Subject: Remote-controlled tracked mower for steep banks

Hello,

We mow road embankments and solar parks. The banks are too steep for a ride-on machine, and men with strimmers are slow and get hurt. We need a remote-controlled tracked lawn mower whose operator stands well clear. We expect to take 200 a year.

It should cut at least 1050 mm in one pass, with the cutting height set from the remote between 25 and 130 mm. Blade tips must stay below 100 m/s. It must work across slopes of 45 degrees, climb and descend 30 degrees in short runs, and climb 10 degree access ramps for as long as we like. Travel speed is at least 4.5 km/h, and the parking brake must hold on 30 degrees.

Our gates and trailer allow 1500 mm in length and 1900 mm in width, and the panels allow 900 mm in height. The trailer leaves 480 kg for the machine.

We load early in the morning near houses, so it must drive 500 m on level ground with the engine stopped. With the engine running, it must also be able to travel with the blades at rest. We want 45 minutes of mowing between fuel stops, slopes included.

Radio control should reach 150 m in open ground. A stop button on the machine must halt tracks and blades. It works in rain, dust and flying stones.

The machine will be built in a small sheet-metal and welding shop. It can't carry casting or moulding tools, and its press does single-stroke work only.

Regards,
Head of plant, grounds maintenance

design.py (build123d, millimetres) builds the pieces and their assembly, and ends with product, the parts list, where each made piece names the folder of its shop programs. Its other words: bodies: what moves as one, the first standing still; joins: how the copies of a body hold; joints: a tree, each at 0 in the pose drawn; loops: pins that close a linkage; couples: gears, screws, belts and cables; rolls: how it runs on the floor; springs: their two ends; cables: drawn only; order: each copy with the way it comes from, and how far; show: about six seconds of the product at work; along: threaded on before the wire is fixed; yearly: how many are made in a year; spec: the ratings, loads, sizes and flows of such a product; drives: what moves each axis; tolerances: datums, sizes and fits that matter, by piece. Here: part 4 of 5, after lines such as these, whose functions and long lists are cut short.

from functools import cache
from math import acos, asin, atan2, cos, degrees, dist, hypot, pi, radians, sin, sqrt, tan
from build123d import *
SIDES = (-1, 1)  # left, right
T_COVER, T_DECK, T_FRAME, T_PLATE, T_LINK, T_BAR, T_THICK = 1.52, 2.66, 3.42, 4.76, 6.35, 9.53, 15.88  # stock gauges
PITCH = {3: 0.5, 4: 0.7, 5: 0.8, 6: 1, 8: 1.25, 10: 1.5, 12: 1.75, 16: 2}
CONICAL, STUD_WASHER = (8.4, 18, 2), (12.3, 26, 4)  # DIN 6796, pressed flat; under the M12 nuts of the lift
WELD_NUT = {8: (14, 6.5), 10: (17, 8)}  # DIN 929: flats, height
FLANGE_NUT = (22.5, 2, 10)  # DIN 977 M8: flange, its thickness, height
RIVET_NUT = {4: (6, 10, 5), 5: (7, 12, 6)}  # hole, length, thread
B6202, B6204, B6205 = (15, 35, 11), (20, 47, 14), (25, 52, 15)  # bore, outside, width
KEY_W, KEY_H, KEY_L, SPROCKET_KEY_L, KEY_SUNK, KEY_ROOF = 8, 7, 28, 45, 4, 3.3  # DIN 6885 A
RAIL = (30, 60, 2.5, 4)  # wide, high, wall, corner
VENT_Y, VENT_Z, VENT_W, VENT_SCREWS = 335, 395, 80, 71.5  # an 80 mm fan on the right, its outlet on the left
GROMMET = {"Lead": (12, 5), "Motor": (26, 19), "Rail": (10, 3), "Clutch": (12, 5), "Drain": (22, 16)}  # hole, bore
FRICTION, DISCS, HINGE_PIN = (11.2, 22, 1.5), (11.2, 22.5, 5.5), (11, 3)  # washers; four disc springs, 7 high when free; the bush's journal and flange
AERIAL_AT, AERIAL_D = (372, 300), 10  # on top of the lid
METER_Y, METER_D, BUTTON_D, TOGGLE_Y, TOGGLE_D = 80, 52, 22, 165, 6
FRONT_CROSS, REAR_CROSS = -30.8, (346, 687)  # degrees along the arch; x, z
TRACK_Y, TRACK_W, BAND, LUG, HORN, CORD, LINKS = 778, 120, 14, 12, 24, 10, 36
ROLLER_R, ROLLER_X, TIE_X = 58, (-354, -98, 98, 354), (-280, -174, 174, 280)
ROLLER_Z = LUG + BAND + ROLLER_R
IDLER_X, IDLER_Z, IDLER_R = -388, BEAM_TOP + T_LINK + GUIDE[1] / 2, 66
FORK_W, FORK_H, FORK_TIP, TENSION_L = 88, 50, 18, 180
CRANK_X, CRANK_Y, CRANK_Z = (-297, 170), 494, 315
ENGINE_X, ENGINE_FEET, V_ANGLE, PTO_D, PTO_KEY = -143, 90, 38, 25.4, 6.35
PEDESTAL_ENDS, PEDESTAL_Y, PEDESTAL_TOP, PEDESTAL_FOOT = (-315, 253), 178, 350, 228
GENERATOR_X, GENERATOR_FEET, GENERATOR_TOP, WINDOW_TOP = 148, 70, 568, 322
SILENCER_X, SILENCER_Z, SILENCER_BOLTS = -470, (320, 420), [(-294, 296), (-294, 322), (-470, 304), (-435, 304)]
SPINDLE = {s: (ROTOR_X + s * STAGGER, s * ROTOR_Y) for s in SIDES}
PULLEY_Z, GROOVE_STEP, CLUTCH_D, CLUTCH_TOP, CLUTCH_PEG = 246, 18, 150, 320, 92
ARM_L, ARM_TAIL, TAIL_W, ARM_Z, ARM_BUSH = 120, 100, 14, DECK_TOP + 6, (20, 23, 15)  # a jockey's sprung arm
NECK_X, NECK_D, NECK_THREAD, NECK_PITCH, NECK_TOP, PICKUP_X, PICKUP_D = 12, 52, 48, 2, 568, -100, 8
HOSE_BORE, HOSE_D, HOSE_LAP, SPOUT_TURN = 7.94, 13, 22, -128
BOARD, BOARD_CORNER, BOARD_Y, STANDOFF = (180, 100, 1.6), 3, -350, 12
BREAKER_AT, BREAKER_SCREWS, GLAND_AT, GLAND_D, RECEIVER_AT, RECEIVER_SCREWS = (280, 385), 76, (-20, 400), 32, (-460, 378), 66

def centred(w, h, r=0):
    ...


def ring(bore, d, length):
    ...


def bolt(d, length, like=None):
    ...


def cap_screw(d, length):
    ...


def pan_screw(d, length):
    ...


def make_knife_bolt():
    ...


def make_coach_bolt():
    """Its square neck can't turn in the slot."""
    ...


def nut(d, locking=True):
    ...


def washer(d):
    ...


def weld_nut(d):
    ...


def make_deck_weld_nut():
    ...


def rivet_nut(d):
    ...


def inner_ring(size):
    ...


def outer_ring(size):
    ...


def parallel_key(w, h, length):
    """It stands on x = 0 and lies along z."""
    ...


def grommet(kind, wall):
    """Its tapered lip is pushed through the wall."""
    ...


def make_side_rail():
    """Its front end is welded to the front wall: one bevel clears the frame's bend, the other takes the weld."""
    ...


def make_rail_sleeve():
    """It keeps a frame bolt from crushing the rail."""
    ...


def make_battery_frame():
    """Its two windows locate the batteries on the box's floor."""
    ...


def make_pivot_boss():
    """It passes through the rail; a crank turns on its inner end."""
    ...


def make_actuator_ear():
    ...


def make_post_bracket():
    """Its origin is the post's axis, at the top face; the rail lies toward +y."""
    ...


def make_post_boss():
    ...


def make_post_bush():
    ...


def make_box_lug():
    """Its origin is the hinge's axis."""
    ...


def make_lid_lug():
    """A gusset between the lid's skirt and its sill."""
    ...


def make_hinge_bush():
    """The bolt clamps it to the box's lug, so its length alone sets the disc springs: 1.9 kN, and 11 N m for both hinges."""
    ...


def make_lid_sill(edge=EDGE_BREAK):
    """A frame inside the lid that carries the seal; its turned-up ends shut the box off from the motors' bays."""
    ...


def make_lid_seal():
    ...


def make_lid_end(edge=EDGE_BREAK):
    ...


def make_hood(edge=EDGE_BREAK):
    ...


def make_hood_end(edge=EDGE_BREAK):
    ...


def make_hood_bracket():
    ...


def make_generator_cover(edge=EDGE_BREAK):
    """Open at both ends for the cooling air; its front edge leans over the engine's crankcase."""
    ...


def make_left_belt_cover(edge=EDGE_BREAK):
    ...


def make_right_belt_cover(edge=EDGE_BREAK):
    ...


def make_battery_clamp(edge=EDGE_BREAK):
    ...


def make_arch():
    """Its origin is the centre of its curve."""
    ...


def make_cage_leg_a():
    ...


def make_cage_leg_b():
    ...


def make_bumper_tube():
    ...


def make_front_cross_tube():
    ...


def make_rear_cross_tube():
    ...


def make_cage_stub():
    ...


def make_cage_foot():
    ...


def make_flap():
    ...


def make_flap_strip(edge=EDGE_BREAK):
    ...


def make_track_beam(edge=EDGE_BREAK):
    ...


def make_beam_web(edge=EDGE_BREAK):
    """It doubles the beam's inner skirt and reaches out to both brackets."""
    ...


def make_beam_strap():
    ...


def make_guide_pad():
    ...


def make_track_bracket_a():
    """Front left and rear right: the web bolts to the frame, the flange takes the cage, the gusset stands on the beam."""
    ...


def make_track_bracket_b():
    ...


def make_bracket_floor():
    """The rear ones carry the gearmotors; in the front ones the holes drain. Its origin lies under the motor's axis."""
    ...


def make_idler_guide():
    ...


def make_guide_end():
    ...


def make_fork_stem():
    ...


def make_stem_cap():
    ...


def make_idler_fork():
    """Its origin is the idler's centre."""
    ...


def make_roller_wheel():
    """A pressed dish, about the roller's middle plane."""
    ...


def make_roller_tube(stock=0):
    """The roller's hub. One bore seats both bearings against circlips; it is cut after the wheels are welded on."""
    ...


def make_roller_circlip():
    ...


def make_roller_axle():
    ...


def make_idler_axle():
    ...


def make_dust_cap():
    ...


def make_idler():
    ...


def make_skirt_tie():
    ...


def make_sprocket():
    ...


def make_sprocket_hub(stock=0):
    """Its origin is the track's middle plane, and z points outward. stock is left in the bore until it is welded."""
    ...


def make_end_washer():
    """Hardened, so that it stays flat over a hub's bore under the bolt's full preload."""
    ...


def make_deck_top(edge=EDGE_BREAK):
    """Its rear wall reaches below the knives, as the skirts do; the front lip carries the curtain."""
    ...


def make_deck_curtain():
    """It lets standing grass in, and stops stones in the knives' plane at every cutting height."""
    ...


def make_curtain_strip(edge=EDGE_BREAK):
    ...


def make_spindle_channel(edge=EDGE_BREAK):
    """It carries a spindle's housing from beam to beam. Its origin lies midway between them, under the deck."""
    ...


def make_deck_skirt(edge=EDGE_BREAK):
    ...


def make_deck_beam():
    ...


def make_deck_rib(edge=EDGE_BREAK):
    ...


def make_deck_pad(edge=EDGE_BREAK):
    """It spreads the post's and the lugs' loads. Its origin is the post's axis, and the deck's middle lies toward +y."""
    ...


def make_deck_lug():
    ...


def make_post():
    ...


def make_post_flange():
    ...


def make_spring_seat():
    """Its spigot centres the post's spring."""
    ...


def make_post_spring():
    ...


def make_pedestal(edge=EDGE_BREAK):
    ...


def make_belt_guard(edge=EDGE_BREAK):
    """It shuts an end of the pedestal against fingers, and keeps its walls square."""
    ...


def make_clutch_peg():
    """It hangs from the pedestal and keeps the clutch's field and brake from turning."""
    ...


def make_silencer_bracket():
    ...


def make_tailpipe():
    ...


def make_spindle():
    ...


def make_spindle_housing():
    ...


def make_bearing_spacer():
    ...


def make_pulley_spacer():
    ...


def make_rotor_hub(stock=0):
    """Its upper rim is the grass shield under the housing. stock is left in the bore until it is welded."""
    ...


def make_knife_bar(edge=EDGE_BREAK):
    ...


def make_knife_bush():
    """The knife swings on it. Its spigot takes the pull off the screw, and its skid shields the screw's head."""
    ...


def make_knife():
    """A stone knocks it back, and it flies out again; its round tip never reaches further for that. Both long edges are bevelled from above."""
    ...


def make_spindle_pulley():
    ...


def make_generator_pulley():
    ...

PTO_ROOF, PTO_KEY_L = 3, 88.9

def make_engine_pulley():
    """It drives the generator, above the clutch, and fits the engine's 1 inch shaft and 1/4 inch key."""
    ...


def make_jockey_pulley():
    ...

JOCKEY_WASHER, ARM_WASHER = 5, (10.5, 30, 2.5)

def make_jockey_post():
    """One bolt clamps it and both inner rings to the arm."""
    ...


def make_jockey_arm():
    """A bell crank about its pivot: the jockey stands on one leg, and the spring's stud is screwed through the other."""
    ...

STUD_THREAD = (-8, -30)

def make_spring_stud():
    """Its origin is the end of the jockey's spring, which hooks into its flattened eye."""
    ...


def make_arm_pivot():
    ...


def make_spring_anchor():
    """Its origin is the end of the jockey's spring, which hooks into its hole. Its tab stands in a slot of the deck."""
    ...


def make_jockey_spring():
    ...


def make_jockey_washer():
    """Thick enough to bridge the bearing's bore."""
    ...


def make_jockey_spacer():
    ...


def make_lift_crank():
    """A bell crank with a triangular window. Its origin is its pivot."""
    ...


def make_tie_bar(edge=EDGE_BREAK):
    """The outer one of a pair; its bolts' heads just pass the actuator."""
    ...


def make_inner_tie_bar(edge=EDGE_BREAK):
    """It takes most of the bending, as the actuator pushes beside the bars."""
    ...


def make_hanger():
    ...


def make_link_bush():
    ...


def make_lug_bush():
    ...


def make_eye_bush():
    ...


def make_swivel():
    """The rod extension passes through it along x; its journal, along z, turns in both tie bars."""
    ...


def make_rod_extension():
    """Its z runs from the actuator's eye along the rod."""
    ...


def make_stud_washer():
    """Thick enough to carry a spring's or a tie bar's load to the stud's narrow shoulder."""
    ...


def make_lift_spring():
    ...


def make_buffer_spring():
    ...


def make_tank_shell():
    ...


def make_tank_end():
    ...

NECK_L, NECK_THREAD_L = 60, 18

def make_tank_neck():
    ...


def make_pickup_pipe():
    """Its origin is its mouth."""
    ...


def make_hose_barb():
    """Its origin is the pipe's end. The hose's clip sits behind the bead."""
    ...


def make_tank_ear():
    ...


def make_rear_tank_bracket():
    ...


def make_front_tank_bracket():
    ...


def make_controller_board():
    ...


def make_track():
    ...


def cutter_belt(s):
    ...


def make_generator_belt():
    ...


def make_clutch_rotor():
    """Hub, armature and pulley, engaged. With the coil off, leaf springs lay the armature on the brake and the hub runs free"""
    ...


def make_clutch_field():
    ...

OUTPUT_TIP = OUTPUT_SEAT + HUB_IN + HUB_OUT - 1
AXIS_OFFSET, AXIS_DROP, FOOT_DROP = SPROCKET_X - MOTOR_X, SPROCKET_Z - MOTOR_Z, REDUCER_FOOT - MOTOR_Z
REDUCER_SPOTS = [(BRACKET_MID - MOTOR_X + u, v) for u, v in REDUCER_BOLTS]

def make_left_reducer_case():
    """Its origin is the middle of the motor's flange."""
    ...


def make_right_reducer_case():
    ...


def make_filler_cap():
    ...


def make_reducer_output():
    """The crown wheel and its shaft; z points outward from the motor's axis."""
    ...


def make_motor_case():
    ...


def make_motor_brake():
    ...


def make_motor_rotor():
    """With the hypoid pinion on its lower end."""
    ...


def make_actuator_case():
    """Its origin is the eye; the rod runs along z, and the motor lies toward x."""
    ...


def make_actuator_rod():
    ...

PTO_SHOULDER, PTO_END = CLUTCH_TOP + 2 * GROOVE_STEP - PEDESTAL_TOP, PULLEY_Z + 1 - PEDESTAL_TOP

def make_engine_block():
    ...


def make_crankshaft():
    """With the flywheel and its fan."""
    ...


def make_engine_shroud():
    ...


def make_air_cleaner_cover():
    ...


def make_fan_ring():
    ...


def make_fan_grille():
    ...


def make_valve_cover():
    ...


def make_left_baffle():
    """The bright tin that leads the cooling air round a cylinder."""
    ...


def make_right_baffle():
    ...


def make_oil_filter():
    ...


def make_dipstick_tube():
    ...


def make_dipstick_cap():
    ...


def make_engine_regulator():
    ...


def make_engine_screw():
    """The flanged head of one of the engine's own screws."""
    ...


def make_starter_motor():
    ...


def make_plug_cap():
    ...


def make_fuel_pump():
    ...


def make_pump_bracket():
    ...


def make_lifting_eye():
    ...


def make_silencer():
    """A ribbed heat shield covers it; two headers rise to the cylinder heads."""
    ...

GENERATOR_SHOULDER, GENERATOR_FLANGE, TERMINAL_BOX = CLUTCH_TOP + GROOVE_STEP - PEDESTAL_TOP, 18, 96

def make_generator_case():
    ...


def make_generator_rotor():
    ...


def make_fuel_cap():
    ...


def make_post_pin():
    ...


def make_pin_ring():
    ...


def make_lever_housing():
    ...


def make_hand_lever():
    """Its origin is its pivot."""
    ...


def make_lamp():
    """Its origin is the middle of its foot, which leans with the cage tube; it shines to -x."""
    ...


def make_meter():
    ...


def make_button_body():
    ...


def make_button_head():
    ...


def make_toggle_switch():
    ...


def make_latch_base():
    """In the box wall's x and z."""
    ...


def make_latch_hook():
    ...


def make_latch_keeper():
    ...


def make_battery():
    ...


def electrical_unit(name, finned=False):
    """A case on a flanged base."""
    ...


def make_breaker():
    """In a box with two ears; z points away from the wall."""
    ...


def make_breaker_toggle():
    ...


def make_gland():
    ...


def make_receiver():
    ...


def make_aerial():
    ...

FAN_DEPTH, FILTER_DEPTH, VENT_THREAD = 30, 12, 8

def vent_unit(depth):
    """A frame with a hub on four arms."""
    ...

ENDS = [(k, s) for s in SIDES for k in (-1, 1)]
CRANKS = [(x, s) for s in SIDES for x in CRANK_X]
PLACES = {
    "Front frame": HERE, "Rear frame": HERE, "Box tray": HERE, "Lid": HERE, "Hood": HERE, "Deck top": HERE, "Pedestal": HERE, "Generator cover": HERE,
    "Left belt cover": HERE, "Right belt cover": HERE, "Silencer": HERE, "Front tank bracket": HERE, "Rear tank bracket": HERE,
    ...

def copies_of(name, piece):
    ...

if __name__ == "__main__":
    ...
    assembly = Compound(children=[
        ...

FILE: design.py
        *copies_of("Hood", make_hood()),  # Hood
        *copies_of("Deck top", make_deck_top()),  # Deck top
        *copies_of("Pedestal", make_pedestal()),  # Pedestal
        *copies_of("Generator cover", make_generator_cover()),  # Generator cover
        *copies_of("Left belt cover", make_left_belt_cover()),  # Left belt cover
        *copies_of("Right belt cover", make_right_belt_cover()),  # Right belt cover
        *copies_of("Silencer", make_silencer()),  # Silencer
        *copies_of("Front tank bracket", make_front_tank_bracket()),  # Front tank bracket
        *copies_of("Rear tank bracket", make_rear_tank_bracket()),  # Rear tank bracket
        *copies_of("Side rail", make_side_rail()),  # Side rail
        *copies_of("Rail sleeve", make_rail_sleeve()),  # Rail sleeve
        *copies_of("Pivot boss", make_pivot_boss()),  # Pivot boss
        *copies_of("Actuator ear", make_actuator_ear()),  # Actuator ear
        *copies_of("Post bracket", make_post_bracket()),  # Post bracket
        *copies_of("Post boss", make_post_boss()),  # Post boss
        *copies_of("Post bush", make_post_bush()),  # Post bush
        *copies_of("Box lug", make_box_lug()),  # Box lug
        *copies_of("Lid lug", make_lid_lug()),  # Lid lug
        *copies_of("Hinge bolt", bolt(8, 35)),  # Hinge bolt
        *copies_of("Hinge washer", ring(*FRICTION)),  # Hinge washer
        *copies_of("Hinge spring washer", ring(*DISCS)),  # Hinge spring washer
        *copies_of("Hinge nut", nut(8)),  # Hinge nut
        *copies_of("Hinge bush", make_hinge_bush()),  # Hinge bush
        *copies_of("Lid sill", make_lid_sill()),  # Lid sill
        *copies_of("Lid seal", make_lid_seal()),  # Lid seal
        *copies_of("Aerial", make_aerial()),  # Aerial
        *copies_of("Aerial nut", ring(AERIAL_D, 15, 3)),  # Aerial nut
        *copies_of("Lid end", make_lid_end()),  # Lid end
        *copies_of("Hood end", make_hood_end()),  # Hood end
        *copies_of("Hood bracket", make_hood_bracket()),  # Hood bracket
        *copies_of("Hood bolt", bolt(10, 25)),  # Hood bolt
        *copies_of("Hood washer", washer(10)),  # Hood washer
        *copies_of("Hood nut", nut(10)),  # Hood nut
        *copies_of("Latch base", make_latch_base()),  # Latch base
        *copies_of("Latch hook", make_latch_hook()),  # Latch hook
        *copies_of("Latch keeper", make_latch_keeper()),  # Latch keeper
        *copies_of("Latch screw, thread lock", pan_screw(4, 12)),  # Latch screw, thread lock
        *copies_of("Keeper screw, thread lock", pan_screw(4, 12)),  # Keeper screw, thread lock
        *copies_of("Wall rivet nut", rivet_nut(4)),  # Wall rivet nut
        *copies_of("Lid rivet nut", rivet_nut(4)),  # Lid rivet nut
        *copies_of("Receiver rivet nut", rivet_nut(4)),  # Receiver rivet nut
        *copies_of("Floor rivet nut", rivet_nut(5)),  # Floor rivet nut
        *copies_of("Flap rivet nut", rivet_nut(5)),  # Flap rivet nut
        *copies_of("Arch", make_arch()),  # Arch
        *copies_of("Cage leg A", make_cage_leg_a()),  # Cage leg A
        *copies_of("Cage leg B", make_cage_leg_b()),  # Cage leg B
        *copies_of("Bumper tube", make_bumper_tube()),  # Bumper tube
        *copies_of("Front cross tube", make_front_cross_tube()),  # Front cross tube
        *copies_of("Rear cross tube", make_rear_cross_tube()),  # Rear cross tube
        *copies_of("Cage stub", make_cage_stub()),  # Cage stub
        *copies_of("Cage foot", make_cage_foot()),  # Cage foot
        *copies_of("Cage bolt", bolt(10, 35)),  # Cage bolt
        *copies_of("Cage nut", nut(10)),  # Cage nut
        *copies_of("Flap", make_flap()),  # Flap
        *copies_of("Flap strip", make_flap_strip()),  # Flap strip
        *copies_of("Flap screw, thread lock", pan_screw(5, 20)),  # Flap screw, thread lock
        *copies_of("Lever housing", make_lever_housing()),  # Lever housing
        *copies_of("Hand lever", make_hand_lever()),  # Hand lever
        *copies_of("Lever bolt, thread lock", bolt(6, 45)),  # Lever bolt, thread lock
        *copies_of("Lamp", make_lamp()),  # Lamp
        *copies_of("Lamp bolt, thread lock", bolt(6, 45)),  # Lamp bolt, thread lock
        *copies_of("Track", make_track()),  # Track
        *copies_of("Track beam", make_track_beam()),  # Track beam
        *copies_of("Beam web", make_beam_web()),  # Beam web
        *copies_of("Beam strap", make_beam_strap()),  # Beam strap
        *copies_of("Guide pad", make_guide_pad()),  # Guide pad
        *copies_of("Track bracket A", make_track_bracket_a()),  # Track bracket A
        *copies_of("Track bracket B", make_track_bracket_b()),  # Track bracket B
        *copies_of("Bracket floor", make_bracket_floor()),  # Bracket floor
        *copies_of("Rail bolt", bolt(10, 55)),  # Rail bolt
        *copies_of("Rail washer", washer(10)),  # Rail washer
        *copies_of("Rail nut", nut(10)),  # Rail nut
        *copies_of("Cheek bolt, thread lock", bolt(10, 20)),  # Cheek bolt, thread lock
        *copies_of("Cheek washer", washer(10)),  # Cheek washer
        *copies_of("Cheek weld nut", weld_nut(10)),  # Cheek weld nut
        *copies_of("Idler guide", make_idler_guide()),  # Idler guide
        *copies_of("Guide end", make_guide_end()),  # Guide end
        *copies_of("Idler fork", make_idler_fork()),  # Idler fork
        *copies_of("Fork stem", make_fork_stem()),  # Fork stem
        *copies_of("Stem cap", make_stem_cap()),  # Stem cap
        *copies_of("Tension screw", bolt(16, TENSION_L)),  # Tension screw
        *copies_of("Tension nut", nut(16, False)),  # Tension nut
        *copies_of("Roller wheel", make_roller_wheel()),  # Roller wheel
        *copies_of("Roller tube", make_roller_tube()),  # Roller tube
        *copies_of("Roller circlip", make_roller_circlip()),  # Roller circlip
        *copies_of("Roller axle", make_roller_axle()),  # Roller axle
        *copies_of("Idler", make_idler()),  # Idler
        *copies_of("Idler axle", make_idler_axle()),  # Idler axle
        *copies_of("Wheel bearing 2RS inner", inner_ring(B6204)),  # Wheel bearing 2RS inner
        *copies_of("Wheel bearing 2RS outer", outer_ring(B6204)),  # Wheel bearing 2RS outer
        *copies_of("Dust cap", make_dust_cap()),  # Dust cap
        *copies_of("Axle washer", washer(10)),  # Axle washer
        *copies_of("Axle bolt, thread lock", bolt(10, 25)),  # Axle bolt, thread lock
        *copies_of("Skirt tie", make_skirt_tie()),  # Skirt tie
        *copies_of("Skirt bolt", bolt(10, 150)),  # Skirt bolt
        *copies_of("Skirt nut", nut(10)),  # Skirt nut
        *copies_of("Sprocket", make_sprocket()),  # Sprocket
        *copies_of("Sprocket hub", make_sprocket_hub()),  # Sprocket hub
        *copies_of("Left reducer case", make_left_reducer_case()),  # Left reducer case
        *copies_of("Right reducer case", make_right_reducer_case()),  # Right reducer case
        *copies_of("Reducer output", make_reducer_output()),  # Reducer output
        *copies_of("Filler cap", make_filler_cap()),  # Filler cap
        *copies_of("Motor case", make_motor_case()),  # Motor case
        *copies_of("Motor rotor", make_motor_rotor()),  # Motor rotor
        *copies_of("Motor brake", make_motor_brake()),  # Motor brake
        *copies_of("Reducer bolt, thread lock", bolt(10, 20)),  # Reducer bolt, thread lock
        *copies_of("Sprocket key", parallel_key(KEY_W, KEY_H, SPROCKET_KEY_L)),  # Sprocket key
        *copies_of("Sprocket bolt, thread lock", bolt(10, 25)),  # Sprocket bolt, thread lock
        *copies_of("Deck skirt", make_deck_skirt()),  # Deck skirt
        *copies_of("Deck beam", make_deck_beam()),  # Deck beam
        *copies_of("Spindle channel", make_spindle_channel()),  # Spindle channel
        *copies_of("Deck curtain", make_deck_curtain()),  # Deck curtain
        *copies_of("Curtain strip", make_curtain_strip()),  # Curtain strip
        *copies_of("Curtain bolt", bolt(8, 25)),  # Curtain bolt
        *copies_of("Curtain nut", nut(8)),  # Curtain nut
        *copies_of("Drain grommet", grommet("Drain", T_DECK)),  # Drain grommet
        *copies_of("Clutch grommet", grommet("Clutch", T_PLATE)),  # Clutch grommet
        *copies_of("Deck rib", make_deck_rib()),  # Deck rib
        *copies_of("Deck pad", make_deck_pad()),  # Deck pad
        *copies_of("Deck lug", make_deck_lug()),  # Deck lug
        *copies_of("Post", make_post()),  # Post
        *copies_of("Post flange", make_post_flange()),  # Post flange
        *copies_of("Post spring", make_post_spring()),  # Post spring
        *copies_of("Spring seat", make_spring_seat()),  # Spring seat
        *copies_of("Post pin", make_post_pin()),  # Post pin
        *copies_of("Pin ring", make_pin_ring()),  # Pin ring
        *copies_of("Post bolt", bolt(8, 25)),  # Post bolt
        *copies_of("Post nut", nut(8)),  # Post nut
        *copies_of("Pedestal bolt", bolt(10, 25)),  # Pedestal bolt
        *copies_of("Pedestal washer", washer(10)),  # Pedestal washer
        *copies_of("Pedestal nut", nut(10)),  # Pedestal nut
        *copies_of("Belt cover screw, thread lock", bolt(8, 16)),  # Belt cover screw, thread lock
        *copies_of("Deck weld nut", make_deck_weld_nut()),  # Deck weld nut
        *copies_of("Cover bolt, thread lock", bolt(8, 16)),  # Cover bolt, thread lock
        *copies_of("Pedestal weld nut", weld_nut(8)),  # Pedestal weld nut
        *copies_of("Belt guard", make_belt_guard()),  # Belt guard
        *copies_of("Silencer bracket", make_silencer_bracket()),  # Silencer bracket
        *copies_of("Silencer spring washer", ring(*CONICAL)),  # Silencer spring washer
        *copies_of("Silencer bolt", bolt(8, 20)),  # Silencer bolt
        *copies_of("Tailpipe", make_tailpipe()),  # Tailpipe
        *copies_of("Spindle", make_spindle()),  # Spindle
        *copies_of("Spindle housing", make_spindle_housing()),  # Spindle housing
        *copies_of("Rotor hub", make_rotor_hub()),  # Rotor hub
        *copies_of("Spindle bearing 2RS inner", inner_ring(B6205)),  # Spindle bearing 2RS inner
        *copies_of("Spindle bearing 2RS outer", outer_ring(B6205)),  # Spindle bearing 2RS outer
        *copies_of("Bearing spacer", make_bearing_spacer()),  # Bearing spacer
        *copies_of("Pulley spacer", make_pulley_spacer()),  # Pulley spacer
        *copies_of("Housing bolt, thread lock", bolt(8, 16)),  # Housing bolt, thread lock
        *copies_of("Knife bar", make_knife_bar()),  # Knife bar
        *copies_of("Knife", make_knife()),  # Knife
        *copies_of("Knife bush", make_knife_bush()),  # Knife bush
        *copies_of("Knife bolt", make_knife_bolt()),  # Knife bolt
        *copies_of("Knife nut", nut(12)),  # Knife nut
        *copies_of("Spindle pulley", make_spindle_pulley()),  # Spindle pulley
        *copies_of("Rotor key", parallel_key(KEY_W, KEY_H, KEY_L)),  # Rotor key
        *copies_of("Pulley key", parallel_key(KEY_W, KEY_H, KEY_L)),  # Pulley key
        *copies_of("Rotor bolt, thread lock", bolt(10, 25)),  # Rotor bolt, thread lock
        *copies_of("Pulley bolt, thread lock", bolt(10, 25)),  # Pulley bolt, thread lock
        *copies_of("End washer", make_end_washer()),  # End washer
        *copies_of("Jockey post", make_jockey_post()),  # Jockey post
        *copies_of("Jockey pulley", make_jockey_pulley()),  # Jockey pulley
        *copies_of("Jockey spacer", make_jockey_spacer()),  # Jockey spacer
        *copies_of("Jockey bearing 2RS inner", inner_ring(B6202)),  # Jockey bearing 2RS inner
        *copies_of("Jockey bearing 2RS outer", outer_ring(B6202)),  # Jockey bearing 2RS outer
        *copies_of("Jockey washer", make_jockey_washer()),  # Jockey washer
        *copies_of("Jockey bolt, thread lock", bolt(10, 65)),  # Jockey bolt, thread lock
        *copies_of("Arm pivot", make_arm_pivot()),  # Arm pivot
        *copies_of("Jockey arm", make_jockey_arm()),  # Jockey arm
        *copies_of("Arm bush", ring(*ARM_BUSH)),  # Arm bush
        *copies_of("Arm washer", ring(*ARM_WASHER)),  # Arm washer
        *copies_of("Arm bolt, thread lock", bolt(10, 20)),  # Arm bolt, thread lock
        *copies_of("Jockey spring", make_jockey_spring()),  # Jockey spring
        *copies_of("Spring stud, thread lock", make_spring_stud()),  # Spring stud, thread lock
        *copies_of("Spring anchor", make_spring_anchor()),  # Spring anchor
        *copies_of("Clutch rotor", make_clutch_rotor()),  # Clutch rotor
        *copies_of("Clutch field", make_clutch_field()),  # Clutch field
        *copies_of("Clutch peg", make_clutch_peg()),  # Clutch peg
        *copies_of("Left cutter belt", cutter_belt(-1)),  # Left cutter belt
        *copies_of("Right cutter belt", cutter_belt(1)),  # Right cutter belt
        *copies_of("Generator belt", make_generator_belt()),  # Generator belt
        *copies_of("Engine pulley", make_engine_pulley()),  # Engine pulley
        *copies_of("Generator pulley", make_generator_pulley()),  # Generator pulley
        *copies_of("Engine key", parallel_key(PTO_KEY, PTO_KEY, PTO_KEY_L)),  # Engine key
        *copies_of("Crankshaft bolt, thread lock", bolt(11.11, 32, 10)),  # Crankshaft bolt, thread lock
        *copies_of("Engine bolt, thread lock", bolt(10, 25)),  # Engine bolt, thread lock
        *copies_of("Generator case", make_generator_case()),  # Generator case
        *copies_of("Generator rotor", make_generator_rotor()),  # Generator rotor
        *copies_of("Generator bolt", make_coach_bolt()),  # Generator bolt
        *copies_of("Generator washer", washer(10)),  # Generator washer
        *copies_of("Generator nut", nut(10)),  # Generator nut
        *copies_of("Engine block", make_engine_block()),  # Engine block
        *copies_of("Crankshaft", make_crankshaft()),  # Crankshaft
        *copies_of("Engine shroud", make_engine_shroud()),  # Engine shroud
        *copies_of("Air cleaner cover", make_air_cleaner_cover()),  # Air cleaner cover
        *copies_of("Fan ring", make_fan_ring()),  # Fan ring
        *copies_of("Fan grille", make_fan_grille()),  # Fan grille
        *copies_of("Left baffle", make_left_baffle()),  # Left baffle
        *copies_of("Right baffle", make_right_baffle()),  # Right baffle
        *copies_of("Valve cover", make_valve_cover()),  # Valve cover
        *copies_of("Lifting eye", make_lifting_eye()),  # Lifting eye
        *copies_of("Plug cap", make_plug_cap()),  # Plug cap
        *copies_of("Oil filter", make_oil_filter()),  # Oil filter
        *copies_of("Engine regulator", make_engine_regulator()),  # Engine regulator
        *copies_of("Dipstick tube", make_dipstick_tube()),  # Dipstick tube
        *copies_of("Dipstick cap", make_dipstick_cap()),  # Dipstick cap
        *copies_of("Starter motor", make_starter_motor()),  # Starter motor
        *copies_of("Fuel pump", make_fuel_pump()),  # Fuel pump
        *copies_of("Pump bracket", make_pump_bracket()),  # Pump bracket
        *copies_of("Engine screw", make_engine_screw()),  # Engine screw
        *copies_of("Lift crank", make_lift_crank()),  # Lift crank
        *copies_of("Tie bar", make_tie_bar()),  # Tie bar
        *copies_of("Inner tie bar", make_inner_tie_bar()),  # Inner tie bar
        *copies_of("Hanger", make_hanger()),  # Hanger
        *copies_of("Pivot bolt", bolt(10, 80)),  # Pivot bolt
        *copies_of("Pivot washer", washer(10)),  # Pivot washer
        *copies_of("Pivot nut", nut(10)),  # Pivot nut
        *copies_of("Tie bolt", bolt(10, 40)),  # Tie bolt
        *copies_of("Tie washer", washer(10)),  # Tie washer
        *copies_of("Tie nut", nut(10)),  # Tie nut
        *copies_of("Hanger bolt", bolt(10, 30)),  # Hanger bolt
        *copies_of("Hanger washer", washer(10)),  # Hanger washer
        *copies_of("Hanger nut", nut(10)),  # Hanger nut
        *copies_of("Lug bolt", bolt(10, 40)),  # Lug bolt
        *copies_of("Lug washer", washer(10)),  # Lug washer
        *copies_of("Lug nut", nut(10)),  # Lug nut
        *copies_of("Link bush", make_link_bush()),  # Link bush
        *copies_of("Lug bush", make_lug_bush()),  # Lug bush
        *copies_of("Actuator case", make_actuator_case()),  # Actuator case
        *copies_of("Actuator rod", make_actuator_rod()),  # Actuator rod
        *copies_of("Rod extension", make_rod_extension()),  # Rod extension
        *copies_of("Eye bush", make_eye_bush()),  # Eye bush
        *copies_of("Eye screw", cap_screw(8, 35)),  # Eye screw
        *copies_of("Eye nut", nut(8)),  # Eye nut
        *copies_of("Sleeve screw", cap_screw(6, 40)),  # Sleeve screw
        *copies_of("Sleeve nut", nut(6)),  # Sleeve nut
        *copies_of("Lift spring", make_lift_spring()),  # Lift spring
        *copies_of("Buffer spring", make_buffer_spring()),  # Buffer spring
        *copies_of("Swivel", make_swivel()),  # Swivel
        *copies_of("Stud washer", make_stud_washer()),  # Stud washer
        *copies_of("Rod nut", nut(12)),  # Rod nut
        *copies_of("Swivel nut", nut(12)),  # Swivel nut
        *copies_of("Tank shell", make_tank_shell()),  # Tank shell
        *copies_of("Tank end", make_tank_end()),  # Tank end
        *copies_of("Tank neck", make_tank_neck()),  # Tank neck
        *copies_of("Fuel cap", make_fuel_cap()),  # Fuel cap
        *copies_of("Pickup pipe", make_pickup_pipe()),  # Pickup pipe
        *copies_of("Hose barb", make_hose_barb()),  # Hose barb
        *copies_of("Hose end", ring(HOSE_BORE, HOSE_D, HOSE_LAP + 2)),  # Hose end
        *copies_of("Hose clip", ring(HOSE_D, HOSE_D + 1.6, 7)),  # Hose clip
        *copies_of("Tank ear", make_tank_ear()),  # Tank ear
        *copies_of("Tank bolt", bolt(8, 25)),  # Tank bolt
        *copies_of("Tank nut", nut(8)),  # Tank nut
        *copies_of("Starter battery", make_battery()),  # Starter battery
        *copies_of("Traction battery", make_battery()),  # Traction battery
        *copies_of("Battery frame", make_battery_frame()),  # Battery frame
        *copies_of("Battery clamp", make_battery_clamp()),  # Battery clamp
        *copies_of("Clamp weld nut", weld_nut(8)),  # Clamp weld nut
        *copies_of("Clamp spring washer", ring(*CONICAL)),  # Clamp spring washer
        *copies_of("Clamp bolt", bolt(8, 180)),  # Clamp bolt
        *copies_of("Motor driver", electrical_unit("Motor driver", True)),  # Motor driver
        *copies_of("Rectifier", electrical_unit("Rectifier", True)),  # Rectifier
        *copies_of("Converter", electrical_unit("Converter", True)),  # Converter
        *copies_of("Contactor", electrical_unit("Contactor")),  # Contactor
        *copies_of("Fuse holder", electrical_unit("Fuse holder")),  # Fuse holder
        *copies_of("Converter fuse", electrical_unit("Converter fuse")),  # Converter fuse
        *copies_of("Starter fuse", electrical_unit("Starter fuse")),  # Starter fuse
        *copies_of("Control fuse", electrical_unit("Control fuse")),  # Control fuse
        *copies_of("Battery shunt", electrical_unit("Battery shunt")),  # Battery shunt
        *copies_of("Unit screw, thread lock", pan_screw(5, 16)),  # Unit screw, thread lock
        *copies_of("Standoff", ring(3, 4.2, STANDOFF)),  # Standoff
        *copies_of("Controller board", make_controller_board()),  # Controller board
        *copies_of("Board screw, thread lock", pan_screw(3, 6)),  # Board screw, thread lock
        *copies_of("Breaker", make_breaker()),  # Breaker
        *copies_of("Breaker toggle", make_breaker_toggle()),  # Breaker toggle
        *copies_of("Breaker screw, thread lock", pan_screw(4, 12)),  # Breaker screw, thread lock
        *copies_of("Receiver", make_receiver()),  # Receiver
        *copies_of("Receiver screw, nylon patch", pan_screw(4, 12)),  # Receiver screw, nylon patch
        *copies_of("Earth bolt", bolt(8, 16)),  # Earth bolt
        *copies_of("Earth nut", nut(8)),  # Earth nut
        *copies_of("Gland", make_gland()),  # Gland
        *copies_of("Gland nut", ring(GLAND_D, 41, 6)),  # Gland nut
        *copies_of("Rail grommet", grommet("Rail", RAIL[2])),  # Rail grommet
        *copies_of("Lead grommet", grommet("Lead", T_FRAME)),  # Lead grommet
        *copies_of("Motor grommet", grommet("Motor", T_FRAME)),  # Motor grommet
        *copies_of("Box fan", vent_unit(FAN_DEPTH)),  # Box fan
        *copies_of("Outlet filter", vent_unit(FILTER_DEPTH)),  # Outlet filter
        *copies_of("Vent screw, nylon patch", pan_screw(4, 12)),  # Vent screw, nylon patch
        *copies_of("Meter", make_meter()),  # Meter
        *copies_of("Meter nut", ring(METER_D, 60, 8)),  # Meter nut
        *copies_of("Stop button", make_button_body()),  # Stop button
        *copies_of("Stop button head", make_button_head()),  # Stop button head
        *copies_of("Button nut", ring(BUTTON_D, 29, 7)),  # Button nut
        *copies_of("Lamp switch", make_toggle_switch()),  # Lamp switch
        *copies_of("Switch nut", ring(TOGGLE_D, 10, 2)),  # Switch nut
    ])


# ---------------------------------------------------------------- pieces

STEEL, S355, SHEET, C45, FREE_CUTTING, SPRING = "mild steel S235", "structural steel S355", "steel DC01", "steel C45", "free-cutting steel 11SMnPb30", "spring steel"
RED, GOLD, BLACK, ZINC, BLUED = "#d41f30 paint", "#c2a54e zinc steel", "black paint", "zinc steel", "blackened steel"
ENGINE_UNIT = "petrol motor, an air-cooled V-twin engine, 764 cc, 27 PS at 3600 rpm, 53 N m, vertical 1 inch shaft, 12 V electric start"
GEARMOTOR = "geared motor, brushless 48 V 1200 W 3000 rpm with Hall encoder, spring brake 24 V 10 N m, hypoid reducer gearbox 20:1"
ACTUATOR = "linear actuator 24 V 60 W, 2500 N, 110 mm stroke, 8 mm/s, self-locking lead screw, limit switches and potentiometer"
CLUTCH = "electromagnetic blade clutch with spring brake, 12 V 4 A, 150 N m, 1 inch bore, pulley 2 x SPA 112"
GENERATOR_UNIT = "permanent-magnet generator, three-phase, 48 V 5 kW"


def made(material, finish, *names):
    return {name: {"folder": name.lower().replace(" ", "_"), "material": material, "finish": finish} for name in names}


def stock(part, *names, finish=None):
    return {name: {"bought": part, **({"finish": finish} if finish else {})} for name in names}


def bought(part, material, finish, grams, *threads):
    return {"bought": part, "material": material, "finish": finish, "grams": grams, **({"threads": list(threads)} if threads else {})}


def thread(d, start, stop, pitch=None, male=False):
    return {"male": male, "d": d, "pitch": pitch or PITCH[d], "from": list(start), "to": list(stop)}


def weld_nuts(d, grams, *names):
    return dict.fromkeys(names, bought(f"weld nut DIN 929 M{d}", STEEL, RED, grams, thread(d, (0, 0, 0), (0, 0, WELD_NUT[d][1]))))


def rivet_nuts(d, grams, *names):
    _, length, run = RIVET_NUT[d]
    return dict.fromkeys(names, bought(f"blind rivet nut M{d}, small head", STEEL, ZINC, grams, thread(d, (0, 0, run - length), (0, 0, -length))))


ALLOY, PLASTIC = "aluminium A380", "PA6-GF30"
REDUCER_THREADS = [thread(10, (u, v, FOOT_DROP), (u, v, FOOT_DROP + 20)) for u, v in REDUCER_SPOTS]
VENT_THREADS = [thread(4, (u, v, 0), (u, v, VENT_THREAD + 2)) for u, v in centred(VENT_SCREWS, VENT_SCREWS)]
ROTOR_END, UNF = GENERATOR_SHOULDER - 2 * GROOVE_STEP + 1, (11.11, 1.27)

PIECES = {
    **made(STEEL, RED, "Side rail", "Rail sleeve", "Box tray", "Battery frame", "Pivot boss", "Actuator ear", "Post bracket", "Box lug", "Lid lug", "Hood bracket",
           "Arch", "Cage leg A", "Cage leg B", "Bumper tube", "Front cross tube", "Rear cross tube", "Cage stub", "Cage foot", "Flap strip",
           "Track beam", "Beam web", "Beam strap", "Guide pad", "Bracket floor", "Idler guide", "Guide end", "Idler fork", "Fork stem", "Stem cap",
           "Deck skirt", "Deck beam", "Deck rib", "Deck pad", "Deck lug", "Pedestal", "Belt guard", "Tank end", "Tank neck", "Pickup pipe", "Tank ear"),
    **made(S355, RED, "Front frame", "Rear frame", "Track bracket A", "Track bracket B", "Deck top", "Post boss"), **made(S355, GOLD, "Post", "Post flange", "Tie bar", "Inner tie bar"), **made(S355, BLACK, "Sprocket"),
    **made(SHEET, RED, "Lid", "Lid end", "Hood", "Hood end", "Generator cover", "Left belt cover", "Right belt cover", "Tank shell"),
    **made(SHEET, GOLD, "Roller wheel"), **made(STEEL, GOLD, "Roller tube", "Idler", "Spring seat", "Lift crank", "Hanger", "Front tank bracket", "Rear tank bracket"),
    **made(STEEL, BLACK, "Sprocket hub", "Silencer bracket", "Rotor hub", "Knife bar"),
    **made(STEEL, ZINC, "Skirt tie", "Battery clamp"), **made(C45, BLUED, "End washer"), **made(C45, ZINC, "Stud washer"),
    **made(C45, BLUED, "Roller axle", "Idler axle", "Spindle", "Spindle housing", "Jockey post", "Spindle pulley", "Generator pulley", "Engine pulley", "Jockey pulley"),
    **made(FREE_CUTTING, GOLD, "Dust cap"), **made(FREE_CUTTING, BLUED, "Bearing spacer", "Pulley spacer", "Jockey spacer", "Jockey washer", "Link bush", "Lug bush", "Eye bush"),
    **made(C45, GOLD, "Swivel", "Rod extension"), **made("alloy steel 42CrMo4", BLUED, "Knife"),
    **made(SPRING, GOLD, "Post spring"), **made(SPRING, RED, "Lift spring", "Buffer spring"),
    **made("phosphor bronze", "bronze", "Post bush"), **made("stainless steel 304", "stainless steel", "Tailpipe"), **made("rubber NR", "black rubber", "Flap"), **made("FR4", "green plastic", "Controller board"),
    **made(STEEL, RED, "Curtain strip", "Arm pivot", "Spring anchor", "Clutch peg", "Hose barb"), **made(S355, RED, "Spindle channel"), **made(SHEET, RED, "Lid sill"), **made("rubber NR", "black rubber", "Deck curtain"),
    **made(STEEL, ZINC, "Jockey arm"), **made(SPRING, ZINC, "Jockey spring"), **made(FREE_CUTTING, ZINC, "Hinge bush"), **made(C45, BLUED, "Knife bush"),

    **stock("ISO4017 M6x45", "Lever bolt, thread lock", "Lamp bolt, thread lock"),
    **stock("ISO4017 M8x16", "Belt cover screw, thread lock", "Cover bolt, thread lock", "Housing bolt, thread lock", "Earth bolt", finish=GOLD), **stock("ISO4017 M8x20", "Silencer bolt", finish=GOLD),

    **stock("ISO4017 M8x25", "Curtain bolt", "Tank bolt", "Post bolt"), **stock("ISO4017 M8x35", "Hinge bolt"), **stock("ISO4017 M8x180", "Clamp bolt"),
    **stock("ISO4017 M10x20", "Reducer bolt, thread lock", "Cheek bolt, thread lock", "Arm bolt, thread lock", finish=GOLD), **stock("ISO4017 M10x25", "Sprocket bolt, thread lock", "Pedestal bolt", finish=BLUED),
    **stock("ISO4017 M10x25", "Hood bolt", "Axle bolt, thread lock", "Rotor bolt, thread lock", "Pulley bolt, thread lock", "Engine bolt, thread lock", finish=GOLD), **stock("ISO4017 M10x65", "Jockey bolt, thread lock", finish=GOLD),
    **stock("ISO4017 M10x30", "Hanger bolt", finish=GOLD), **stock("ISO4017 M10x35", "Cage bolt", finish=GOLD), **stock("ISO4017 M10x40", "Tie bolt", "Lug bolt", finish=GOLD),
    **stock("ISO4017 M10x55", "Rail bolt", finish=GOLD), **stock("ISO4017 M10x80", "Pivot bolt", finish=GOLD), **stock("ISO4017 M10x150", "Skirt bolt", finish=BLUED),
    **stock("ISO10642 M12x40", "Knife bolt"), **stock(f"ISO4017 M16x{TENSION_L}", "Tension screw", finish=BLUED), **stock("ISO4032 M16", "Tension nut", finish=GOLD),
    **stock("ISO4762 M6x40", "Sleeve screw", finish=BLUED), **stock("ISO4762 M8x35", "Eye screw", finish=BLUED),
    **stock("ISO7045 M3x6", "Board screw, thread lock"), **stock("ISO7045 M4x12", "Latch screw, thread lock", "Keeper screw, thread lock", "Breaker screw, thread lock", "Receiver screw, nylon patch", "Vent screw, nylon patch"),
    **stock("ISO7045 M5x16", "Unit screw, thread lock"), **stock("ISO7045 M5x20", "Flap screw, thread lock"), **stock(f"STANDOFF M3x{STANDOFF}", "Standoff"),
    **stock("ISO7040 M6", "Sleeve nut"), **stock("ISO7040 M8", "Hinge nut", "Post nut", "Eye nut", "Tank nut", "Curtain nut", "Earth nut"),
    **stock("ISO7040 M10", "Hood nut", "Cage nut", "Rail nut", "Skirt nut", "Pedestal nut", "Pivot nut", "Tie nut", "Hanger nut", "Lug nut", "Generator nut"),
    **stock("ISO7040 M12", "Knife nut", "Rod nut", "Swivel nut"),
    **stock("ISO7089 M10", "Hood washer", "Rail washer", "Cheek washer", "Axle washer", "Pedestal washer", "Generator washer", "Pivot washer", "Tie washer", "Hanger washer", "Lug washer", finish=GOLD),
    "Hinge washer": bought("friction washer 11.2 x 22 x 1.5", "phenolic laminate", "brown plastic", 1),
    "Hinge spring washer": bought("four disc springs DIN 2093 A 22.5 in series, 1.9 kN as fitted", SPRING, ZINC, 12),
    "Arm washer": bought("large washer ISO 7093 M10", STEEL, ZINC, 12), "Arm bush": bought("wrapped plain bearing ISO 3547, 20 x 23 x 15, PTFE lined", "phosphor bronze", "bronze", 12),
    "Spring stud, thread lock": bought("spring anchor stud M8 x 36", C45, ZINC, 12, thread(8, *[(0, 0, z) for z in STUD_THREAD], male=True)),
    "Roller circlip": bought("internal circlip DIN 472 47 x 1.75", SPRING, BLUED, 6) | {"flexible": True},
    "Generator bolt": bought("coach bolt DIN 603 M10 x 40", C45, ZINC, 38, thread(10, (0, 0, -14), (0, 0, -40), male=True)),
    **dict.fromkeys(["Silencer spring washer", "Clamp spring washer"], bought("conical spring washer DIN 6796 M8", SPRING, ZINC, 3)),
    **stock("BEARING 6204", "Wheel bearing 2RS inner", "Wheel bearing 2RS outer"), **stock("BEARING 6205", "Spindle bearing 2RS inner", "Spindle bearing 2RS outer"),
    **stock("BEARING 6202", "Jockey bearing 2RS inner", "Jockey bearing 2RS outer"),
    **dict.fromkeys(["Rotor key", "Pulley key"], bought("parallel key DIN 6885 A 8 x 7 x 28", C45, "steel", 11)), "Sprocket key": bought("parallel key DIN 6885 A 8 x 7 x 45", C45, "steel", 19),
    "Engine key": bought("parallel key 1/4 x 1/4 x 3 1/2 inch", C45, "steel", 28),
    "Crankshaft bolt, thread lock": bought("hexagon bolt 7/16-20 UNF x 1 1/4", C45, ZINC, 36, thread(UNF[0], (0, 0, 0), (0, 0, -32), UNF[1], True)),
    "Deck weld nut": bought("flanged weld nut DIN 977 M8", STEEL, RED, 11, thread(8, (0, 0, 0), (0, 0, FLANGE_NUT[2]))),
    **weld_nuts(8, 6, "Pedestal weld nut", "Clamp weld nut"), **weld_nuts(10, 10, "Cheek weld nut"),
    **rivet_nuts(4, 1, "Wall rivet nut", "Lid rivet nut", "Receiver rivet nut"), **rivet_nuts(5, 2, "Floor rivet nut", "Flap rivet nut"),
    "Hose end": bought("fuel hose 5/16 inch, its end on the spout", "rubber NBR", "black rubber", 3), "Hose clip": bought("spring band hose clip 13", SPRING, ZINC, 2),
    "Post pin": bought("clevis pin 6 x 48", C45, ZINC, 12), "Pin ring": bought("split ring 20 x 1.5", SPRING, ZINC, 1),

    "Track": bought("rubber track 120 x 63 x 36 on steel cords", "rubber NR", "#2c2f33 rubber", 9500),
    "Left cutter belt": bought("cogged wedge V-belt XPA 1060", "rubber CR", "black rubber", 115), "Right cutter belt": bought("cogged wedge V-belt XPA 1232", "rubber CR", "black rubber", 135),
    "Generator belt": bought("cogged wedge V-belt XPA 925", "rubber CR", "black rubber", 100),
    "Clutch rotor": bought(CLUTCH, STEEL, ZINC, 2900), "Clutch field": bought(CLUTCH, STEEL, ZINC, 1500),
    "Left reducer case": bought(GEARMOTOR, ALLOY, BLACK, 5600, *REDUCER_THREADS), "Right reducer case": bought(GEARMOTOR, ALLOY, BLACK, 5600, *REDUCER_THREADS),
    "Reducer output": bought(GEARMOTOR, C45, "steel", 2400, thread(10, (0, 0, OUTPUT_TIP), (0, 0, OUTPUT_TIP - 26))),
    "Filler cap": bought(GEARMOTOR, STEEL, GOLD, 40),
    "Motor case": bought(GEARMOTOR, ALLOY, BLACK, 5400), "Motor rotor": bought(GEARMOTOR, C45, "steel", 3300), "Motor brake": bought(GEARMOTOR, STEEL, BLACK, 1300),
    "Actuator case": bought(ACTUATOR, ALLOY, BLACK, 1250), "Actuator rod": bought(ACTUATOR, "aluminium 6061-T6", "aluminium", 150),
    "Engine block": bought(ENGINE_UNIT, ALLOY, "aluminium", 22500, *[thread(10, (u, v, 0), (u, v, 28)) for u, v in centred(2 * ENGINE_FEET, 2 * ENGINE_FEET)]),
    "Crankshaft": bought(ENGINE_UNIT, C45, BLUED, 12500, thread(UNF[0], (0, 0, PTO_END), (0, 0, PTO_END + 34), UNF[1])),
    **{name: bought(ENGINE_UNIT, *rest) for name, *rest in [
        ("Engine shroud", PLASTIC, "#26292d plastic", 1900), ("Air cleaner cover", PLASTIC, "#26292d plastic", 400), ("Fan ring", PLASTIC, "#c82a2e plastic", 70),
        ("Fan grille", PLASTIC, "#26292d plastic", 120), ("Valve cover", ALLOY, "aluminium", 330), ("Left baffle", SHEET, "chrome", 200), ("Right baffle", SHEET, "chrome", 200),
        ("Oil filter", SHEET, BLACK, 250), ("Dipstick tube", PLASTIC, "black plastic", 60), ("Dipstick cap", PLASTIC, "#f2d23c plastic", 25), ("Engine regulator", ALLOY, "dark grey paint", 90),
        ("Starter motor", STEEL, BLACK, 2300), ("Plug cap", PLASTIC, "black plastic", 25), ("Fuel pump", PLASTIC, "black plastic", 60), ("Lifting eye", STEEL, ZINC, 70),
        ("Pump bracket", STEEL, "chrome", 12), ("Engine screw", STEEL, "chrome", 4)]},
    "Silencer": bought("silencer with headers and heat shield for the V-twin", SHEET, BLACK, 3800,
                       *[thread(8, (x, s * PEDESTAL_Y, z), (x, s * (PEDESTAL_Y - 10), z)) for s in SIDES for x, z in SILENCER_BOLTS[2:]]),
    "Generator case": bought(GENERATOR_UNIT, ALLOY, "aluminium", 9000),
    "Generator rotor": bought(GENERATOR_UNIT, C45, "steel", 6000, thread(10, (0, 0, ROTOR_END), (0, 0, ROTOR_END + 26))),
    "Fuel cap": bought("vented fuel cap M48 x 2", PLASTIC, "#30343a plastic", 45, thread(NECK_THREAD, (0, 0, 0), (0, 0, 2 - NECK_THREAD_L), NECK_PITCH)),
    "Lever housing": bought("friction control lever for a Bowden cable", PLASTIC, "black plastic", 110, thread(6, (0, 0, 0), (-16, 0, 0))),
    "Hand lever": bought("friction control lever for a Bowden cable", PLASTIC, "#d8323a plastic", 45),
    **{name: bought("toggle latch with keeper", STEEL, GOLD, grams) for name, grams in (("Latch base", 28), ("Latch hook", 45))},
    "Latch keeper": bought("latch keeper", STEEL, GOLD, 12),
    "Lamp": bought("LED work lamp 24 V 10 W", ALLOY, BLACK, 190, thread(6, (0, 0, 0), tuple(Plane(Rot(0, FRONT_CROSS, 0)).z_dir * 15))),
    "Meter": bought("panel meter, 52 mm, 48 V", "ABS", "black plastic", 70, thread(METER_D, (0, 0, 0), (0, 0, -20), 1.5, True)),
    "Meter nut": bought("ring nut M52 x 1.5", "ABS", "black plastic", 6, thread(METER_D, (0, 0, 0), (0, 0, 8), 1.5)),
    "Stop button": bought("latching mushroom stop button, 22 mm, 24 V 10 A", "zinc", "chrome", 70, thread(BUTTON_D, (0, 0, 0), (0, 0, -14), 1, True)),
    "Stop button head": bought("latching mushroom stop button, 22 mm, 24 V 10 A", "ABS", "#1c9a62 plastic", 12),
    "Button nut": bought("ring nut M22 x 1", "ABS", "black plastic", 3, thread(BUTTON_D, (0, 0, 0), (0, 0, 7), 1)),
    "Lamp switch": bought("miniature toggle switch 24 V 3 A", "ABS", "chrome", 5, thread(TOGGLE_D, (0, 0, -T_COVER), (0, 0, 5), 0.75, True)),
    "Switch nut": bought("ring nut M6 x 0.75", "brass C360", "chrome", 1, thread(TOGGLE_D, (0, 0, 0), (0, 0, 2), 0.75)),
    "Traction battery": bought("sealed lead-acid battery 12 V 20 Ah, four in series", "ABS", "dark grey plastic", 6200),
    "Starter battery": bought("sealed lead-acid starter battery 12 V 20 Ah", "ABS", "dark grey plastic", 6200),
    "Motor driver": bought("brushless motor driver 48 V 30 A, 80 A peak", ALLOY, "aluminium", 900),
    "Rectifier": bought("three-phase rectifier and charge regulator 48 V 100 A, battery current limited to 6 A through an outside shunt", ALLOY, "aluminium", 850),
    "Battery shunt": bought("current shunt 200 A 75 mV with temperature sensor, on a base", PLASTIC, "black plastic", 90),
    "Control fuse": bought("fuse holder with fuse 32 V 10 A", PLASTIC, "black plastic", 45),
    "Box fan": bought("filter fan 80 mm, 24 V 4 W, IP54", "ABS", "black plastic", 130, *VENT_THREADS), "Outlet filter": bought("outlet filter 80 mm, IP54", "ABS", "black plastic", 40, *VENT_THREADS),
    "Lid seal": bought("self-adhesive EPDM sponge seal 12 x 8", "foam", "black rubber", 40),
    "Aerial": bought("stub aerial 2.4 GHz with coaxial lead, sealed", "ASA", "black plastic", 18, thread(AERIAL_D, (0, 0, 0), (0, 0, -12), 1, True)),
    "Aerial nut": bought("ring nut M10 x 1", "brass C360", "chrome", 2, thread(AERIAL_D, (0, 0, 0), (0, 0, 3), 1)),
    "Converter": bought("DC-DC converter 48 V to 24 V 15 A", ALLOY, "aluminium", 280),
    "Contactor": bought("DC contactor 48 V 200 A, coil 24 V", PLASTIC, "black plastic", 420),
    "Fuse holder": bought("fuse holder with fuse 58 V 125 A", PLASTIC, "black plastic", 70),
    "Converter fuse": bought("fuse holder with fuse 58 V 10 A", PLASTIC, "black plastic", 45), "Starter fuse": bought("fuse holder with fuse 32 V 150 A", PLASTIC, "black plastic", 50),
    "Breaker": bought("main switch, DC circuit breaker 48 V 125 A", PLASTIC, "white plastic", 310),
    "Breaker toggle": bought("main switch, DC circuit breaker 48 V 125 A", PLASTIC, "#2f7fd0 plastic", 6),
    "Receiver": bought("radio receiver 2.4 GHz, 8 channels, 5 V, with a socket for an outside aerial", "ABS", "black plastic", 30),
    "Gland": bought("cable gland M32 x 1.5 with a six-way seal", "PA6", "black plastic", 34, thread(GLAND_D, (0, 0, 0), (0, 0, -12), 1.5, True)),
    "Gland nut": bought("gland lock nut M32 x 1.5", "PA6", "black plastic", 5, thread(GLAND_D, (0, 0, 0), (0, 0, 6), 1.5)),
    **{f"{kind} grommet": bought(f"grommet for a {hole} mm hole, bore {bore}", "rubber EPDM", "black rubber", hole // 6) for kind, (hole, bore) in GROMMET.items()},
}

# ---------------------------------------------------------------- bodies and joins

HANDS = {-1: "left", 1: "right"}


def every(*names):
    return [f"{name}-{k + 1}" for name in names for k in range(len(PLACES[name]))]


def place_of(copy):
    name, number = copy.rsplit("-", 1)
    return PLACES[name][int(number) - 1]


def sided(s, *names):
    return [copy for copy in every(*names) if place_of(copy).position.Y * s > 0]


def near(spot, reach, *names):
    return [copy for copy in every(*names) if dist(tuple(place_of(copy).position), spot) <= reach]


def own(s, name):
    """The left or the right one of a pair."""
    return f"{name}-{1 if s < 0 else 2}"


def joined(how, base, *names):
    """Each copy to its counterpart; where the counts differ, the more numerous are shared out in order."""
    pairs = []
    for name in names:
        these, those = every(name), every(base)
        count = max(len(these), len(those))
        pairs += [[these[k * len(these) // count], those[k * len(those) // count], how] for k in range(count)]
    return pairs


def bracket(k, s):
    return own(s, "Track bracket A" if k == s else "Track bracket B")


def leg(k, s):
    return own(s, "Cage leg A" if k == s else "Cage leg B")


def corner(k, s, name):
    return every(name)[ENDS.index((k, s))]


def hanger_set(x, s, *names):
    return [every(name)[CRANKS.index((x, s))] for name in names]


def roller_parts(x, s, *names):
    return near((x, s * TRACK_Y, ROLLER_Z), 70, *names)


def idler_parts(s, *names):
    return near((IDLER_X, s * TRACK_Y, IDLER_Z), 70, *names)


def on_axis(x, y, *names):
    return [copy for copy in every(*names) if dist(tuple(place_of(copy).position)[:2], (x, y)) < 20]


ENGINE_PARTS = [name for name, piece in PIECES.items() if piece.get("bought") == ENGINE_UNIT and name != "Crankshaft"]
ROTOR = ("Rotor hub", "Knife bar", "Knife bush", "Knife bolt", "Knife nut")
ON_ARM = ("Jockey arm", "Arm bush", "Spring stud, thread lock", "Jockey post", "Jockey spacer", "Jockey bearing 2RS inner", "Jockey washer", "Jockey bolt, thread lock")
LINK_BUSHES = every("Link bush")
TIE_BUSHES, HANGER_BUSHES = LINK_BUSHES[:len(CRANKS)], LINK_BUSHES[len(CRANKS):]
ROD_WASHERS, SWIVEL_WASHERS = (dict(zip(SIDES, every("Stud washer")[k:])) for k in (0, len(SIDES)))
FRONT_REAR = dict(zip(CRANK_X, ("front", "rear")))

BODIES = {
    "frame": every("Side rail"),
    "deck": every("Deck top", "Deck skirt", "Deck beam", "Deck rib", "Deck pad", "Deck lug", "Post", "Post flange", "Spring seat", "Post pin", "Pin ring", "Post bolt", "Post nut",
                  "Deck weld nut", "Pedestal", "Belt guard", "Pedestal weld nut", "Pedestal bolt", "Pedestal washer", "Pedestal nut", "Left belt cover", "Right belt cover", "Belt cover screw, thread lock", "Generator cover", "Cover bolt, thread lock",
                  "Silencer", "Silencer bracket", "Silencer spring washer", "Silencer bolt", "Tailpipe", "Spindle housing", "Spindle bearing 2RS outer", "Housing bolt, thread lock",
                  "Spindle channel", "Deck curtain", "Curtain strip", "Curtain bolt", "Curtain nut", "Drain grommet", "Arm pivot", "Arm washer", "Arm bolt, thread lock", "Spring anchor",
                  "Clutch field", "Clutch peg", "Clutch grommet", "Left cutter belt", "Right cutter belt", "Generator belt", "Engine bolt, thread lock", "Generator case",
                  "Generator bolt", "Generator washer", "Generator nut", *ENGINE_PARTS),
    "crankshaft": every("Crankshaft", "Engine key", "Engine pulley", "Clutch rotor", "Crankshaft bolt, thread lock") + on_axis(ENGINE_X, 0, "End washer"),
    "generator": on_axis(GENERATOR_X, 0, "Generator rotor", "Generator pulley", "Pulley key", "Pulley bolt, thread lock", "End washer"),
    "lid": every("Lid", "Lid end", "Lid lug", "Lid sill", "Lid seal", "Aerial", "Aerial nut", "Lid rivet nut", "Latch keeper", "Keeper screw, thread lock", "Meter", "Meter nut", "Stop button", "Stop button head", "Button nut", "Lamp switch", "Switch nut"),
    "throttle": ["Hand lever-1"], "choke": ["Hand lever-2"],
}
for s, hand in HANDS.items():
    BODIES |= {
        f"{hand} sprocket": sided(s, "Sprocket", "Sprocket hub", "Reducer output", "Sprocket key", "Sprocket bolt, thread lock") + [own(s, "End washer")],
        f"{hand} motor": sided(s, "Motor rotor"),
        f"{hand} idler": idler_parts(s, "Idler", "Wheel bearing 2RS outer"),
        **{f"{hand} roller {k + 1}": roller_parts(x, s, "Roller wheel", "Roller tube", "Roller circlip", "Wheel bearing 2RS outer") for k, x in enumerate(ROLLER_X)},
        f"{hand} spindle": sided(s, *ROTOR) + on_axis(*SPINDLE[s], "Spindle", "Spindle bearing 2RS inner", "Bearing spacer", "Pulley spacer", "Spindle pulley", "Rotor key", "Pulley key",
                                                      "Rotor bolt, thread lock", "Pulley bolt, thread lock", "End washer"),
        **{f"{hand} knife {k}": [copy] for k, copy in enumerate(sided(s, "Knife"), 1)},
        f"{hand} tensioner": sided(s, *ON_ARM),
        f"{hand} jockey": sided(s, "Jockey pulley", "Jockey bearing 2RS outer"),
        **{f"{hand} {where} crank": hanger_set(x, s, "Lift crank") for x, where in FRONT_REAR.items()},
        **{f"{hand} {where} hanger": hanger_set(x, s, "Hanger", "Hanger bolt", "Hanger washer", "Hanger nut", "Lug bush", "Lug bolt", "Lug washer", "Lug nut")
           + [HANGER_BUSHES[CRANKS.index((x, s))]] for x, where in FRONT_REAR.items()},
        f"{hand} tie": sided(s, "Tie bar", "Inner tie bar", "Tie bolt", "Tie washer", "Tie nut") + [TIE_BUSHES[CRANKS.index((x, s))] for x in CRANK_X],
        f"{hand} actuator": sided(s, "Actuator case"),
        f"{hand} rod": sided(s, "Actuator rod", "Rod extension", "Sleeve screw", "Sleeve nut", "Lift spring", "Buffer spring", "Rod nut") + [ROD_WASHERS[s]],
        f"{hand} swivel": sided(s, "Swivel", "Swivel nut") + [SWIVEL_WASHERS[s]],
        f"{hand} latch": sided(s, "Latch hook"),
    }

# Welds are MIG fillets, stitched on the covers; the tank's seams and the tailpipe are TIG. Rivet nuts are set after painting.
JOINS = [
    *joined("weld", "Side rail", "Rail sleeve", "Pivot boss", "Actuator ear", "Post bracket", "Box tray", "Front frame", "Rear frame"), *joined("weld", "Rear frame", "Box tray", "Box lug"),
    *joined("weld", "Box tray", "Battery frame"), *joined("linked", "Post pin", "Pin ring"),
    *[["Front frame-1" if place_of(copy).position.X < 0 else "Rear frame-1", copy, "weld"] for copy in every("Cheek weld nut")],
    *joined("weld", "Battery frame", "Clamp weld nut"), *joined("weld", "Deck top", "Deck weld nut"), *joined("weld", "Pedestal", "Belt guard", "Pedestal weld nut", "Clutch peg"),
    *joined("crimp", "Box tray", "Wall rivet nut", "Floor rivet nut"), *joined("crimp", "Lid", "Lid rivet nut"), *joined("crimp", "Rear frame", "Receiver rivet nut"), *joined("crimp", "Bumper tube", "Flap rivet nut"),
    *joined("weld", "Pickup pipe", "Hose barb"), *joined("press", "Hose barb", "Hose end"), *joined("clamp", "Hose end", "Hose clip"),
    *joined("weld", "Post bracket", "Post boss"), *joined("press", "Post boss", "Post bush"), *joined("press", "Box tray", "Standoff"),
    *joined("weld", "Lid", "Lid end", "Lid sill", "Lid lug"), *joined("weld", "Lid sill", "Lid lug"), *joined("glue", "Lid sill", "Lid seal"), *joined("weld", "Hood", "Hood end", "Hood bracket"),
    *joined("weld", "Arch", "Cage leg A", "Cage leg B", "Front cross tube", "Rear cross tube"), *joined("weld", "Cage stub", "Cage foot"),
    *[[f"Bumper tube-{1 if k < 0 else 2}", other, "weld"] for k, s in ENDS for other in (leg(k, s), corner(k, s, "Cage stub"))],
    *joined("weld", "Track beam", "Beam web", "Beam strap", "Guide pad", "Guide end"), *joined("weld", "Idler guide", "Guide pad", "Guide end"),
    *[[own(s, "Idler guide"), sided(s, "Beam strap")[0], "weld"] for s in SIDES],
    *[[one, other, "weld"] for k, s in ENDS for one, other in ((bracket(k, s), own(s, "Beam web")), (bracket(k, s), corner(k, s, "Bracket floor")), (own(s, "Beam web"), corner(k, s, "Bracket floor")))],
    *joined("weld", "Fork stem", "Idler fork", "Stem cap"), *joined("weld", "Roller tube", "Roller wheel"), *joined("snap", "Roller tube", "Roller circlip"), *joined("weld", "Sprocket hub", "Sprocket"),
    *[[ring_, wheel, "press"] for ring_, wheel in zip(every("Wheel bearing 2RS outer"), [hub for hub in every("Roller tube", "Idler") for _ in SIDES])],
    *joined("weld", "Deck top", "Deck skirt", "Deck beam", "Deck rib", "Deck pad", "Spindle channel", "Arm pivot", "Spring anchor"),
    *[[channel, beam, "weld"] for channel in every("Spindle channel") for beam in every("Deck beam")], *joined("press", "Jockey arm", "Arm bush"),
    *joined("weld", "Deck pad", "Deck lug"), *joined("weld", "Post flange", "Post"),
    *joined("weld", "Rotor hub", "Knife bar"), *joined("press", "Spindle housing", "Spindle bearing 2RS outer"), *joined("press", "Jockey pulley", "Jockey bearing 2RS outer"),
    *joined("weld", "Silencer", "Tailpipe"), *joined("weld", "Tank shell", "Tank end", "Tank neck", "Pickup pipe"), *joined("weld", "Tank end", "Tank ear"),
]

# ---------------------------------------------------------------- motion

ACROSS = [0, 1, 0]
